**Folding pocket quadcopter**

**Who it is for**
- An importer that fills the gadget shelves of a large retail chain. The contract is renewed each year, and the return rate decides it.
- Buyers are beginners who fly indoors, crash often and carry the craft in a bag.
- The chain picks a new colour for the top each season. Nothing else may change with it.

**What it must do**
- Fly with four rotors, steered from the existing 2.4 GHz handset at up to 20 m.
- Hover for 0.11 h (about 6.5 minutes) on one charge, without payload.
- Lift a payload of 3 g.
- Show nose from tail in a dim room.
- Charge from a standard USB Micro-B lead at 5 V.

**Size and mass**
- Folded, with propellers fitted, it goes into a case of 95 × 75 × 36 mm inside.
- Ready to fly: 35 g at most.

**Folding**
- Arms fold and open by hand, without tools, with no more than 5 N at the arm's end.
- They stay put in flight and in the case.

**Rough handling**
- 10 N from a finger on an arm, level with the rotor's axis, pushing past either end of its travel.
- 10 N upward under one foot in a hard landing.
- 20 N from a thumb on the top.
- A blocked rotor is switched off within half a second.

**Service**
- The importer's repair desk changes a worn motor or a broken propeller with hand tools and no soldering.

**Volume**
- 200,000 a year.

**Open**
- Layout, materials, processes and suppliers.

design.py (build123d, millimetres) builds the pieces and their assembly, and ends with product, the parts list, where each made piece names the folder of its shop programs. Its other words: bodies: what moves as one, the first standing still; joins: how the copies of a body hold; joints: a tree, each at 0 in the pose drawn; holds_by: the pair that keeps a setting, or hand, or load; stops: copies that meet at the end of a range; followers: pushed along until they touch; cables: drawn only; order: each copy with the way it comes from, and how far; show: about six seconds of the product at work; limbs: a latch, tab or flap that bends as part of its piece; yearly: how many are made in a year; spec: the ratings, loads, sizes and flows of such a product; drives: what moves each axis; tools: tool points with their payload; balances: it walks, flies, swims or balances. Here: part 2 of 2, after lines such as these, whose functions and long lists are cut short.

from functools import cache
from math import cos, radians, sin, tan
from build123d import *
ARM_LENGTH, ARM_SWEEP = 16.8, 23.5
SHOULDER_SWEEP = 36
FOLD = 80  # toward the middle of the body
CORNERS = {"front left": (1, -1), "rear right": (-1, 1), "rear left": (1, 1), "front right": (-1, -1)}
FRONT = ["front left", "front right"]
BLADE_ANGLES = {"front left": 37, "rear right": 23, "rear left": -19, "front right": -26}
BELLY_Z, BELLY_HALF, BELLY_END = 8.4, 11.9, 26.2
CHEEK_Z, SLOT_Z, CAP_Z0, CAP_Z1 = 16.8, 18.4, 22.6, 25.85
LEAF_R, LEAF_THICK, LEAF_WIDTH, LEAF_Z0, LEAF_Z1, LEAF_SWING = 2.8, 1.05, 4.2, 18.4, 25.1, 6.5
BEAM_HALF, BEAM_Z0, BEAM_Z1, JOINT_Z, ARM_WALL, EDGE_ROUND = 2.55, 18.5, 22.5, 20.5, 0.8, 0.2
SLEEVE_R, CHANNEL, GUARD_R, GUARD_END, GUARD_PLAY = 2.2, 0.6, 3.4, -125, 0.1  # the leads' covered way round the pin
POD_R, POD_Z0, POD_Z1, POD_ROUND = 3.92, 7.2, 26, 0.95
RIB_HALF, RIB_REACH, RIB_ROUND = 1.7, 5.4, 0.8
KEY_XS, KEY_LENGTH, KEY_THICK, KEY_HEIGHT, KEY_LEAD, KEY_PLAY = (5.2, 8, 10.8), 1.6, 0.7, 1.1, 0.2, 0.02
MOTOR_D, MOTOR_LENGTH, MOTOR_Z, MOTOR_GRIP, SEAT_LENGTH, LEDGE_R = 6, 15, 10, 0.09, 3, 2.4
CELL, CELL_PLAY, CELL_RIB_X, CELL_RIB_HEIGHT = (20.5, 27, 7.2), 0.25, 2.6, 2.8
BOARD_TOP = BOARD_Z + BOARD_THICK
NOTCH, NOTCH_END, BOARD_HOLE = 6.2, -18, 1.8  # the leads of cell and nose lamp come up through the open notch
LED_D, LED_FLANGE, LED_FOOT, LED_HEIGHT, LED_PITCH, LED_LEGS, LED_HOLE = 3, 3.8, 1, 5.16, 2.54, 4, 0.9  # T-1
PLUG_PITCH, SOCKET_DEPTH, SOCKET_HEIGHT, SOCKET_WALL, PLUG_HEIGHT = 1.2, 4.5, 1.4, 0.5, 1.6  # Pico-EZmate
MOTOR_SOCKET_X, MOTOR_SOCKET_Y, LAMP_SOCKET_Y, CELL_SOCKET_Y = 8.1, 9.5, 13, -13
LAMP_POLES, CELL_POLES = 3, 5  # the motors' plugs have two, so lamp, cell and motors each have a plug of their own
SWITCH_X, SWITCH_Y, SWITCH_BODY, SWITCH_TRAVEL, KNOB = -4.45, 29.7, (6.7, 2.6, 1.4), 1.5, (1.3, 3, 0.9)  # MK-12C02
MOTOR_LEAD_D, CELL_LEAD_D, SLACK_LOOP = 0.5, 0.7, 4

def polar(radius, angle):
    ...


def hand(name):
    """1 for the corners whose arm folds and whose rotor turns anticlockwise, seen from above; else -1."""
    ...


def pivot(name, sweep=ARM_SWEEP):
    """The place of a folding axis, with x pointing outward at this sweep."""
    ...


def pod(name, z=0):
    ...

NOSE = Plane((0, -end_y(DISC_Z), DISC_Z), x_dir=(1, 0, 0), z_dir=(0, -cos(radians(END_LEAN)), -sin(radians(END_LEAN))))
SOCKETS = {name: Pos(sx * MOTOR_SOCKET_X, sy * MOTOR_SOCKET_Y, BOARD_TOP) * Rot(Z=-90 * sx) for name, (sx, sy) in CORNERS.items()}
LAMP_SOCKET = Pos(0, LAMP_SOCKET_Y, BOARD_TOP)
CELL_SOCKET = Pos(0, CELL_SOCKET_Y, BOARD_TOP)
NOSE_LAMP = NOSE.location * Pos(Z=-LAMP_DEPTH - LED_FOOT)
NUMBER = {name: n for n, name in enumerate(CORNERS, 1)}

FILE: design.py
MOTOR, MOTOR_CW = (f"coreless brushed motor 6 x 15, {turning}, 3.7 V 0.8 A, 14000 rpm/V, 38000 rpm loaded, 3 A stalled"
                   for turning in ("anticlockwise (white and black leads)", "clockwise (red and blue leads)"))
SWITCH = "slide switch SPDT MK-12C02, 3 mm side knob, with detent"


def handed(piece, name):
    return f"{piece} {'A' if hand(name) > 0 else 'B'}-{(NUMBER[name] - 1) % 2 + 1}"


def motor(part, name):
    return f"Motor {part}{'' if hand(name) > 0 else ' CW'}-{(NUMBER[name] - 1) % 2 + 1}"


def yoke_of(name):
    return f"Shoulder yoke-{1 if name in FRONT else 2}"


def copies(piece, count):
    return [f"{piece}-{n + 1}" for n in range(count)]


def spot(place, *point):
    return [round(v, 3) for v in (place * Pos(*point)).position]


def way(place, *direction):
    return [round(v, 3) for v in ((place * Pos(*direction)).position - place.position).normalized()]


def on(body, place, point, direction, side=1):
    """A point of a cable's way, given in this place's coordinates; side -1 mirrors it."""
    (x, y, z), (u, v, w) = point, direction
    return [body, spot(place, x, side * y, z), way(place, u, side * v, w)]


def into_plug(place, x, run=1):
    return [on("frame", place, (x, -SOCKET_DEPTH / 2 - out, PLUG_HEIGHT - 0.6), (0, 1, 0)) for out in (run, 0)]


def motor_lead(name, k):
    """From the motor's end cap up the rib, along the cup's beam, through the channel round the pin and a slack loop to the plug."""
    arm, side, low, z = f"{name} arm", hand(name), JOINT_Z - 0.6, JOINT_Z + 0.57 + 0.27 * k
    bend, wrap = 1.6, SLEEVE_R + CHANNEL / 2
    rib = ARM_LENGTH - RIB_REACH + ARM_WALL + 0.9
    in_arm = [
        ((rib + 2 * bend, 0.3 * k, MOTOR_Z), (0, 0, -1)),
        ((rib + bend, 0.3 * k, MOTOR_Z - bend), (-1, 0, 0)),
        ((rib, 0.3 * k, MOTOR_Z), (0, 0, 1)),
        ((rib, 0.3 * k, low - bend), (0, 0, 1)),
        *[((x, 0.3 * k, low), (-1, 0, 0)) for x in (rib - bend, KEY_XS[1] + KEY_LENGTH / 2)],
        ((KEY_XS[0] - KEY_LENGTH / 2, 0, z), (-1, 0, 0)),
        *[((*polar(wrap, a), z), (*polar(1, a - 90), 0)) for a in (-22, -50, -80, -110)],
    ]
    in_shoulder = [((x, -wrap - 0.5, z), (-1, 0, 0)) for x in (-LEAF_R - LEAF_THICK, -8)]
    loop = [((side * (SLACK_LOOP + 2), -SOCKET_DEPTH / 2 - 0.3 * k, z - BOARD_TOP), (-side * 0.5, -1, 0)),
            ((side * SLACK_LOOP / 1.5, -SOCKET_DEPTH / 2 - SLACK_LOOP - 0.3 * k, z - BOARD_TOP), (-side, 0, 0))]
    return {"d": MOTOR_LEAD_D, "finish": (("white", "black") if side > 0 else ("red", "blue"))[k < 0] + " plastic",
            "through": [*[on(arm, pivot(name), *p, side) for p in in_arm],
                        *[on("frame", pivot(name, SHOULDER_SWEEP), *p, side) for p in in_shoulder],
                        *[on("frame", SOCKETS[name], *p) for p in loop],
                        *into_plug(SOCKETS[name], -k * PLUG_PITCH / 2)]}


def lamp_lead(k):
    """Up through the board's notch, and back over the board's parts to the plug's outer poles."""
    x = k * PLUG_PITCH
    over = [on("frame", Location(), (x, y, CAP_Z0 - 0.8), (0, 1, 0)) for y in (CELL_SOCKET_Y - SOCKET_DEPTH / 2, LAMP_SOCKET_Y - 2 * SOCKET_DEPTH)]
    return {"d": MOTOR_LEAD_D, "finish": "red plastic" if k < 0 else "black plastic",
            "through": [on("frame", NOSE_LAMP, (k * LED_PITCH / 2, 0, -LED_LEGS), (0, 0, -1)), *over, *into_plug(LAMP_SOCKET, x)]}


def cell_lead(k):
    """Out of the cell's nose end and up through the board's notch; the plug hangs over the nose while the board goes in."""
    top, bend = BOARD_TOP + PLUG_HEIGHT - 0.6, 3
    x, y = k * PLUG_PITCH, NOTCH_END + bend / 2
    turn = [((x, -CELL[1] / 2, top - 2 * bend), (0, -1, 0)), ((x, y, top - 2 * bend), (0, -1, 0)), ((x, y - bend, top - bend), (0, 0, 1))]
    return {"d": CELL_LEAD_D, "finish": ("red" if k < 0 else "black" if k > 0 else "yellow") + " plastic",
            "through": [*[on("frame", Location(), *p) for p in turn], *into_plug(CELL_SOCKET, x, CELL_SOCKET_Y - y - SOCKET_DEPTH / 2)]}


def leaf(name):
    """A detent leaf; its box is in its yoke's coordinates."""
    place = Rot(Z=0 if name in FRONT else 180) * pivot(name, SHOULDER_SWEEP)
    (x, y, _), half = spot(place, -LEAF_R - LEAF_THICK / 2, 0, 0), LEAF_WIDTH / 2 + 0.1
    return {"name": f"{name} leaf", "of": yoke_of(name), "box": [[x - half, y - half, LEAF_Z0 - 0.1], [x + half, y + half, CAP_Z0 - 0.1]],
            "at": spot(pivot(name, SHOULDER_SWEEP), -LEAF_R - LEAF_THICK / 2, 0, LEAF_Z1), "axis": way(pivot(name, SHOULDER_SWEEP), 0, 1, 0),
            "range": [0, LEAF_SWING]}


def arm_steps(name):
    return [{"put": [handed("Arm cup", name)]},
            {"put": [motor("can", name), motor("rotor", name)], "from": [0, 0, 1], "travel": 15},
            {"put": [handed("Arm top", name)], "from": [0, 0, 1], "travel": 15}]


def down(*names):
    return {"put": list(names), "from": [0, 0, 1], "travel": 30}


def parked(name, fold):
    """The rotor's angle that keeps its blades clear of the canopy and of the next rotor while the arm is folded so far."""
    return (45 * CORNERS[name][0] - BLADE_ANGLES[name] - hand(name) * fold) * hand(name)


product = {
    "name": "Folding pocket quadcopter",
    "yearly": 200000,
    "pieces": {
        "Hull": {"folder": "hull", "material": "ABS", "finish": "black plastic"},
        "Canopy": {"folder": "canopy", "material": "ABS", "finish": "white plastic"},
        "Shoulder yoke": {"folder": "shoulder_yoke", "material": "acetal (POM)", "finish": "black plastic"},
        "Nose disc": {"folder": "nose_disc", "material": "ABS", "finish": "#0c0c0c plastic"},
        "Arm cup A": {"folder": "arm_cup_a", "material": "PA6", "finish": "black plastic"},
        "Arm cup B": {"folder": "arm_cup_b", "material": "PA6", "finish": "black plastic"},
        "Arm top A": {"folder": "arm_top_a", "material": "PA6", "finish": "black plastic"},
        "Arm top B": {"folder": "arm_top_b", "material": "PA6", "finish": "black plastic"},
        "Propeller A": {"folder": "propeller_a", "material": "PA6", "finish": "black plastic"},
        "Propeller B": {"folder": "propeller_b", "material": "PA6", "finish": "black plastic"},
        "Flight board": {"folder": "flight_board", "material": "FR4", "finish": "green plastic"},
        "Cell pad": {"folder": "cell_pad", "material": "foam", "finish": "dark grey foam"},
        "Motor can": {"bought": MOTOR, "material": "steel", "finish": "nickel", "grams": 1.5},
        "Motor rotor": {"bought": MOTOR, "material": "copper", "finish": "copper", "grams": 0.3},
        "Motor can CW": {"bought": MOTOR_CW, "material": "steel", "finish": "nickel", "grams": 1.5},
        "Motor rotor CW": {"bought": MOTOR_CW, "material": "copper", "finish": "copper", "grams": 0.3},
        "Cell": {"bought": "lithium polymer cell 702025, 3.7 V 200 mAh 25 C, with protection and thermistor", "finish": "aluminium", "grams": 5.5},
        "White LED": {"bought": "LED 3", "finish": "white plastic"},
        "Blue LED": {"bought": "LED 3", "finish": "#58b8ff plastic"},
        "Red LED": {"bought": "LED 3", "finish": "red plastic"},
        "LED spacer": {"bought": "LED spacer for T-1, 2 mm high", "material": "PA6", "finish": "black plastic", "grams": 0.02},
        "Socket": {"bought": "Pico-EZmate socket, 2 poles, 3 A", "finish": "black plastic", "grams": 0.03},
        "Plug": {"bought": "Pico-EZmate plug, 2 poles, 3 A", "finish": "white plastic", "grams": 0.02},
        "Lamp socket": {"bought": "Pico-EZmate socket, 3 poles, 2.5 A each", "finish": "black plastic", "grams": 0.04},
        "Lamp plug": {"bought": "Pico-EZmate plug, 3 poles, 2.5 A each", "finish": "white plastic", "grams": 0.03},
        "Cell socket": {"bought": "Pico-EZmate socket, 5 poles, 2.5 A each", "finish": "black plastic", "grams": 0.06},
        "Cell plug": {"bought": "Pico-EZmate plug, 5 poles, 2.5 A each", "finish": "white plastic", "grams": 0.05},
        "Charge socket": {"bought": "USB Micro-B socket with four through-hole legs, 1.8 A, 10000 cycles", "finish": "nickel", "grams": 0.2},
        "Switch body": {"bought": SWITCH, "finish": "nickel", "grams": 0.08},
        "Switch knob": {"bought": SWITCH, "finish": "black plastic", "grams": 0.01},
        "Aerial": {"bought": "wire antenna 2.4 GHz", "material": "copper", "finish": "grey plastic", "grams": 0.03},
        "Pivot screw": {"bought": "TAPPING 1.4x6", "finish": "blackened steel"},
        "Board screw": {"bought": "TAPPING 1.4x6", "finish": "blackened steel"},
        "Canopy screw": {"bought": "TAPPING 1.4x10", "finish": "blackened steel"},
    },
    "bodies": {
        "frame": ["Hull-1"],
        **{f"{name} arm": [handed("Arm cup", name), handed("Arm top", name), motor("can", name)] for name in CORNERS},
        **{f"{name} rotor": [motor("rotor", name), handed("Propeller", name)] for name in CORNERS},
        "knob": ["Switch knob-1"],
    },
    "joins": [
        ["Nose disc-1", "Hull-1", "glue"],
        ["White LED-1", "Nose disc-1", "glue"],
        ["Cell pad-1", "Hull-1", "glue"],
        ["Cell pad-1", "Cell-1", "glue"],
        *[[part, "Flight board-1", "solder"] for part in
          [*copies("Blue LED", 2), "Red LED-1", *copies("Socket", 4), "Lamp socket-1", "Cell socket-1", "Charge socket-1", "Switch body-1", "Aerial-1"]],
        # The plugs are held by small friction latches
        *[[f"Plug-{n}", f"Socket-{n}", "press"] for n in NUMBER.values()],
        ["Lamp plug-1", "Lamp socket-1", "press"],
        ["Cell plug-1", "Cell socket-1", "press"],
        *[[handed("Arm top", name), handed("Arm cup", name), "snap"] for name in CORNERS],
        # The seat only steadies a motor; the cup's ledge and the top's lip trap it
        *[[motor("can", name), handed("Arm cup", name), "press"] for name in CORNERS],
        *[[handed("Propeller", name), motor("rotor", name), "press"] for name in CORNERS],
    ],
    "joints": [
        # The leaf holds an arm against the stop at each end of its fold
        *[{"name": f"{name} fold", "type": "hinge", "on": "frame", "moves": f"{name} arm", "at": spot(pivot(name), 0, 0, JOINT_Z),
           "axis": [0, 0, hand(name)], "range": [0, FOLD], "holds_by": [yoke_of(name), handed("Arm cup", name)]} for name in CORNERS],
        *[{"name": f"{name} spin", "type": "hinge", "on": f"{name} arm", "moves": f"{name} rotor", "at": spot(pod(name), 0, 0, POD_Z1),
           "axis": [0, 0, hand(name)]} for name in CORNERS],
        {"name": "power", "type": "slide", "on": "frame", "moves": "knob", "at": [SWITCH_X, SWITCH_Y, BOARD_TOP + SWITCH_BODY[2] / 2],
         "axis": [-1, 0, 0], "range": [0, SWITCH_TRAVEL], "holds_by": ["Switch knob-1", "Switch body-1"]},
    ],
    "stops": [
        *[{"joint": f"{name} fold", "at": end, "between": [handed("Arm cup", name), "Hull-1"]} for name in CORNERS for end in (0, FOLD)],
        *[{"joint": "power", "at": end, "between": ["Switch knob-1", "Switch body-1"]} for end in (0, SWITCH_TRAVEL)],
    ],
    "limbs": [leaf(name) for name in CORNERS],
    "followers": [{"joint": f"{name} leaf", "between": [f"{name} leaf", handed("Arm cup", name)], "toward": -1} for name in CORNERS],
    "drives": [{"joint": f"{name} spin", "by": [motor("can", name), motor("rotor", name)], "rated": 0.0003, "peak": 0.0005,
                "speed": 228000} for name in CORNERS],
    "tools": [{"on": "Hull-1", "at": [0, 0, BELLY_Z], "payload_kg": 0.003}],
    "balances": True,
    # Rails: BATT, 3.7 V from the cell (25 C: 5 A; its protection cuts off above that), by five leads to J1: two plus, thermistor, two minus.
    #        +5V, 0.3 A, from a USB lead at J7, for charger U5, which reads the thermistor and fills the cell at 0.27 A to 4.2 V.
    #        VSYS, 3.7 V, 4 A at most, from BATT through Q5 and the shunt R22. The tail switch works Q5; off, it cuts drives, lamps and logic.
    #        +3V0, 3 V 30 mA, from regulator U4, for controller U1, inertial sensor U2, radio U3 and current amplifier U6, all on the board.
    # Motors: from VSYS and low-side MOSFETs Q1 to Q4 (5.7 A), by two leads each to J2 to J5 (3 A). No brakes or encoders.
    #        Each takes 0.4 A in a hover and 0.8 A at its rating; its winding of 1.23 ohm would take 3 A at rest.
    #        U1 reads the shunt through U6 in every period of the PWM. It ramps the throttle and trims the duty to keep the sum under 4 A,
    #        and stops all four if the current stays 0.8 A over what the duties ask for 0.2 s: a rotor is blocked, or an arm folded.
    # Lamps: 6 to 9 mA each, switched by Q6. The blue ones stand on the board and the white one has two leads to J6, all on VSYS;
    #        the red one, on the board too but fed from BATT, also glows while the cell charges (Q7 parts it from the unfed charger).
    #        J6 has three poles, the middle one empty, so the lamp's plug and a motor's can't change places.
    "cables": [
        *[motor_lead(name, k) for name in CORNERS for k in (1, -1)],
        *[lamp_lead(k) for k in (1, -1)],
        *[cell_lead(k - CELL_POLES // 2) for k in range(CELL_POLES)],
    ],
    "order": [
        {"put": ["Hull-1"]},
        {"group": "nose", "steps": [{"put": ["Nose disc-1"]}, {"put": ["White LED-1"], "from": list(-NOSE.z_dir), "travel": 10}]},
        {"put": ["@nose"], "from": list(NOSE.z_dir), "travel": 15},
        down("Cell pad-1"),
        down("Cell-1"),
        {"group": "board", "steps": [
            {"put": ["Flight board-1"]},
            down(*copies("Socket", 4), "Lamp socket-1", "Cell socket-1", "Charge socket-1"),
            down("Switch body-1", "Switch knob-1"),
            down(*copies("LED spacer", 3)),
            down(*copies("Blue LED", 2), "Red LED-1", "Aerial-1")]},
        down("@board"),
        down(*copies("Board screw", 2)),
        *[step for name in CORNERS for step in ({"group": name, "steps": arm_steps(name)}, down(f"@{name}"))],
        down(*copies("Plug", 4), "Lamp plug-1", "Cell plug-1"),
        down(*copies("Shoulder yoke", 2)),
        down(*copies("Pivot screw", 4)),
        down("Canopy-1"),
        {"put": copies("Canopy screw", 2), "from": [0, 0, -1], "travel": 20},
        down(*[handed("Propeller", name) for name in CORNERS]),
    ],
    "show": [
        {"move": {"power": SWITCH_TRAVEL, **{f"{name} spin": parked(name, 0) for name in CORNERS}}, "seconds": 0.6},
        {"move": {key: value for name in CORNERS for key, value in ((f"{name} fold", FOLD), (f"{name} spin", parked(name, FOLD)))}, "seconds": 1.2},
        {"move": {key: value for name in CORNERS for key, value in ((f"{name} fold", 0), (f"{name} spin", parked(name, 0)))}, "seconds": 1.2},
        {"move": {"power": 0}, "light": True, "seconds": 0.5},
        {"move": {f"{name} spin": 2160 for name in CORNERS}, "seconds": 3, "steady": True},
    ],
    "spec": {"grams": 27, "volts": 3.7, "watts": 6.3, "run_hours": 0.11,
             # A finger on an arm against its stops, a hard landing on one foot, and a thumb on the canopy
             "loads": [{"joint": "front left fold", "newtons": 10},
                       {"on": "Arm cup A-1", "newtons": 10, "way": [0, 0, 1], "at": spot(pod("front left"), 0, 0, 0)},
                       {"on": "Canopy-1", "newtons": 20, "way": [0, 0, -1]}]},
}
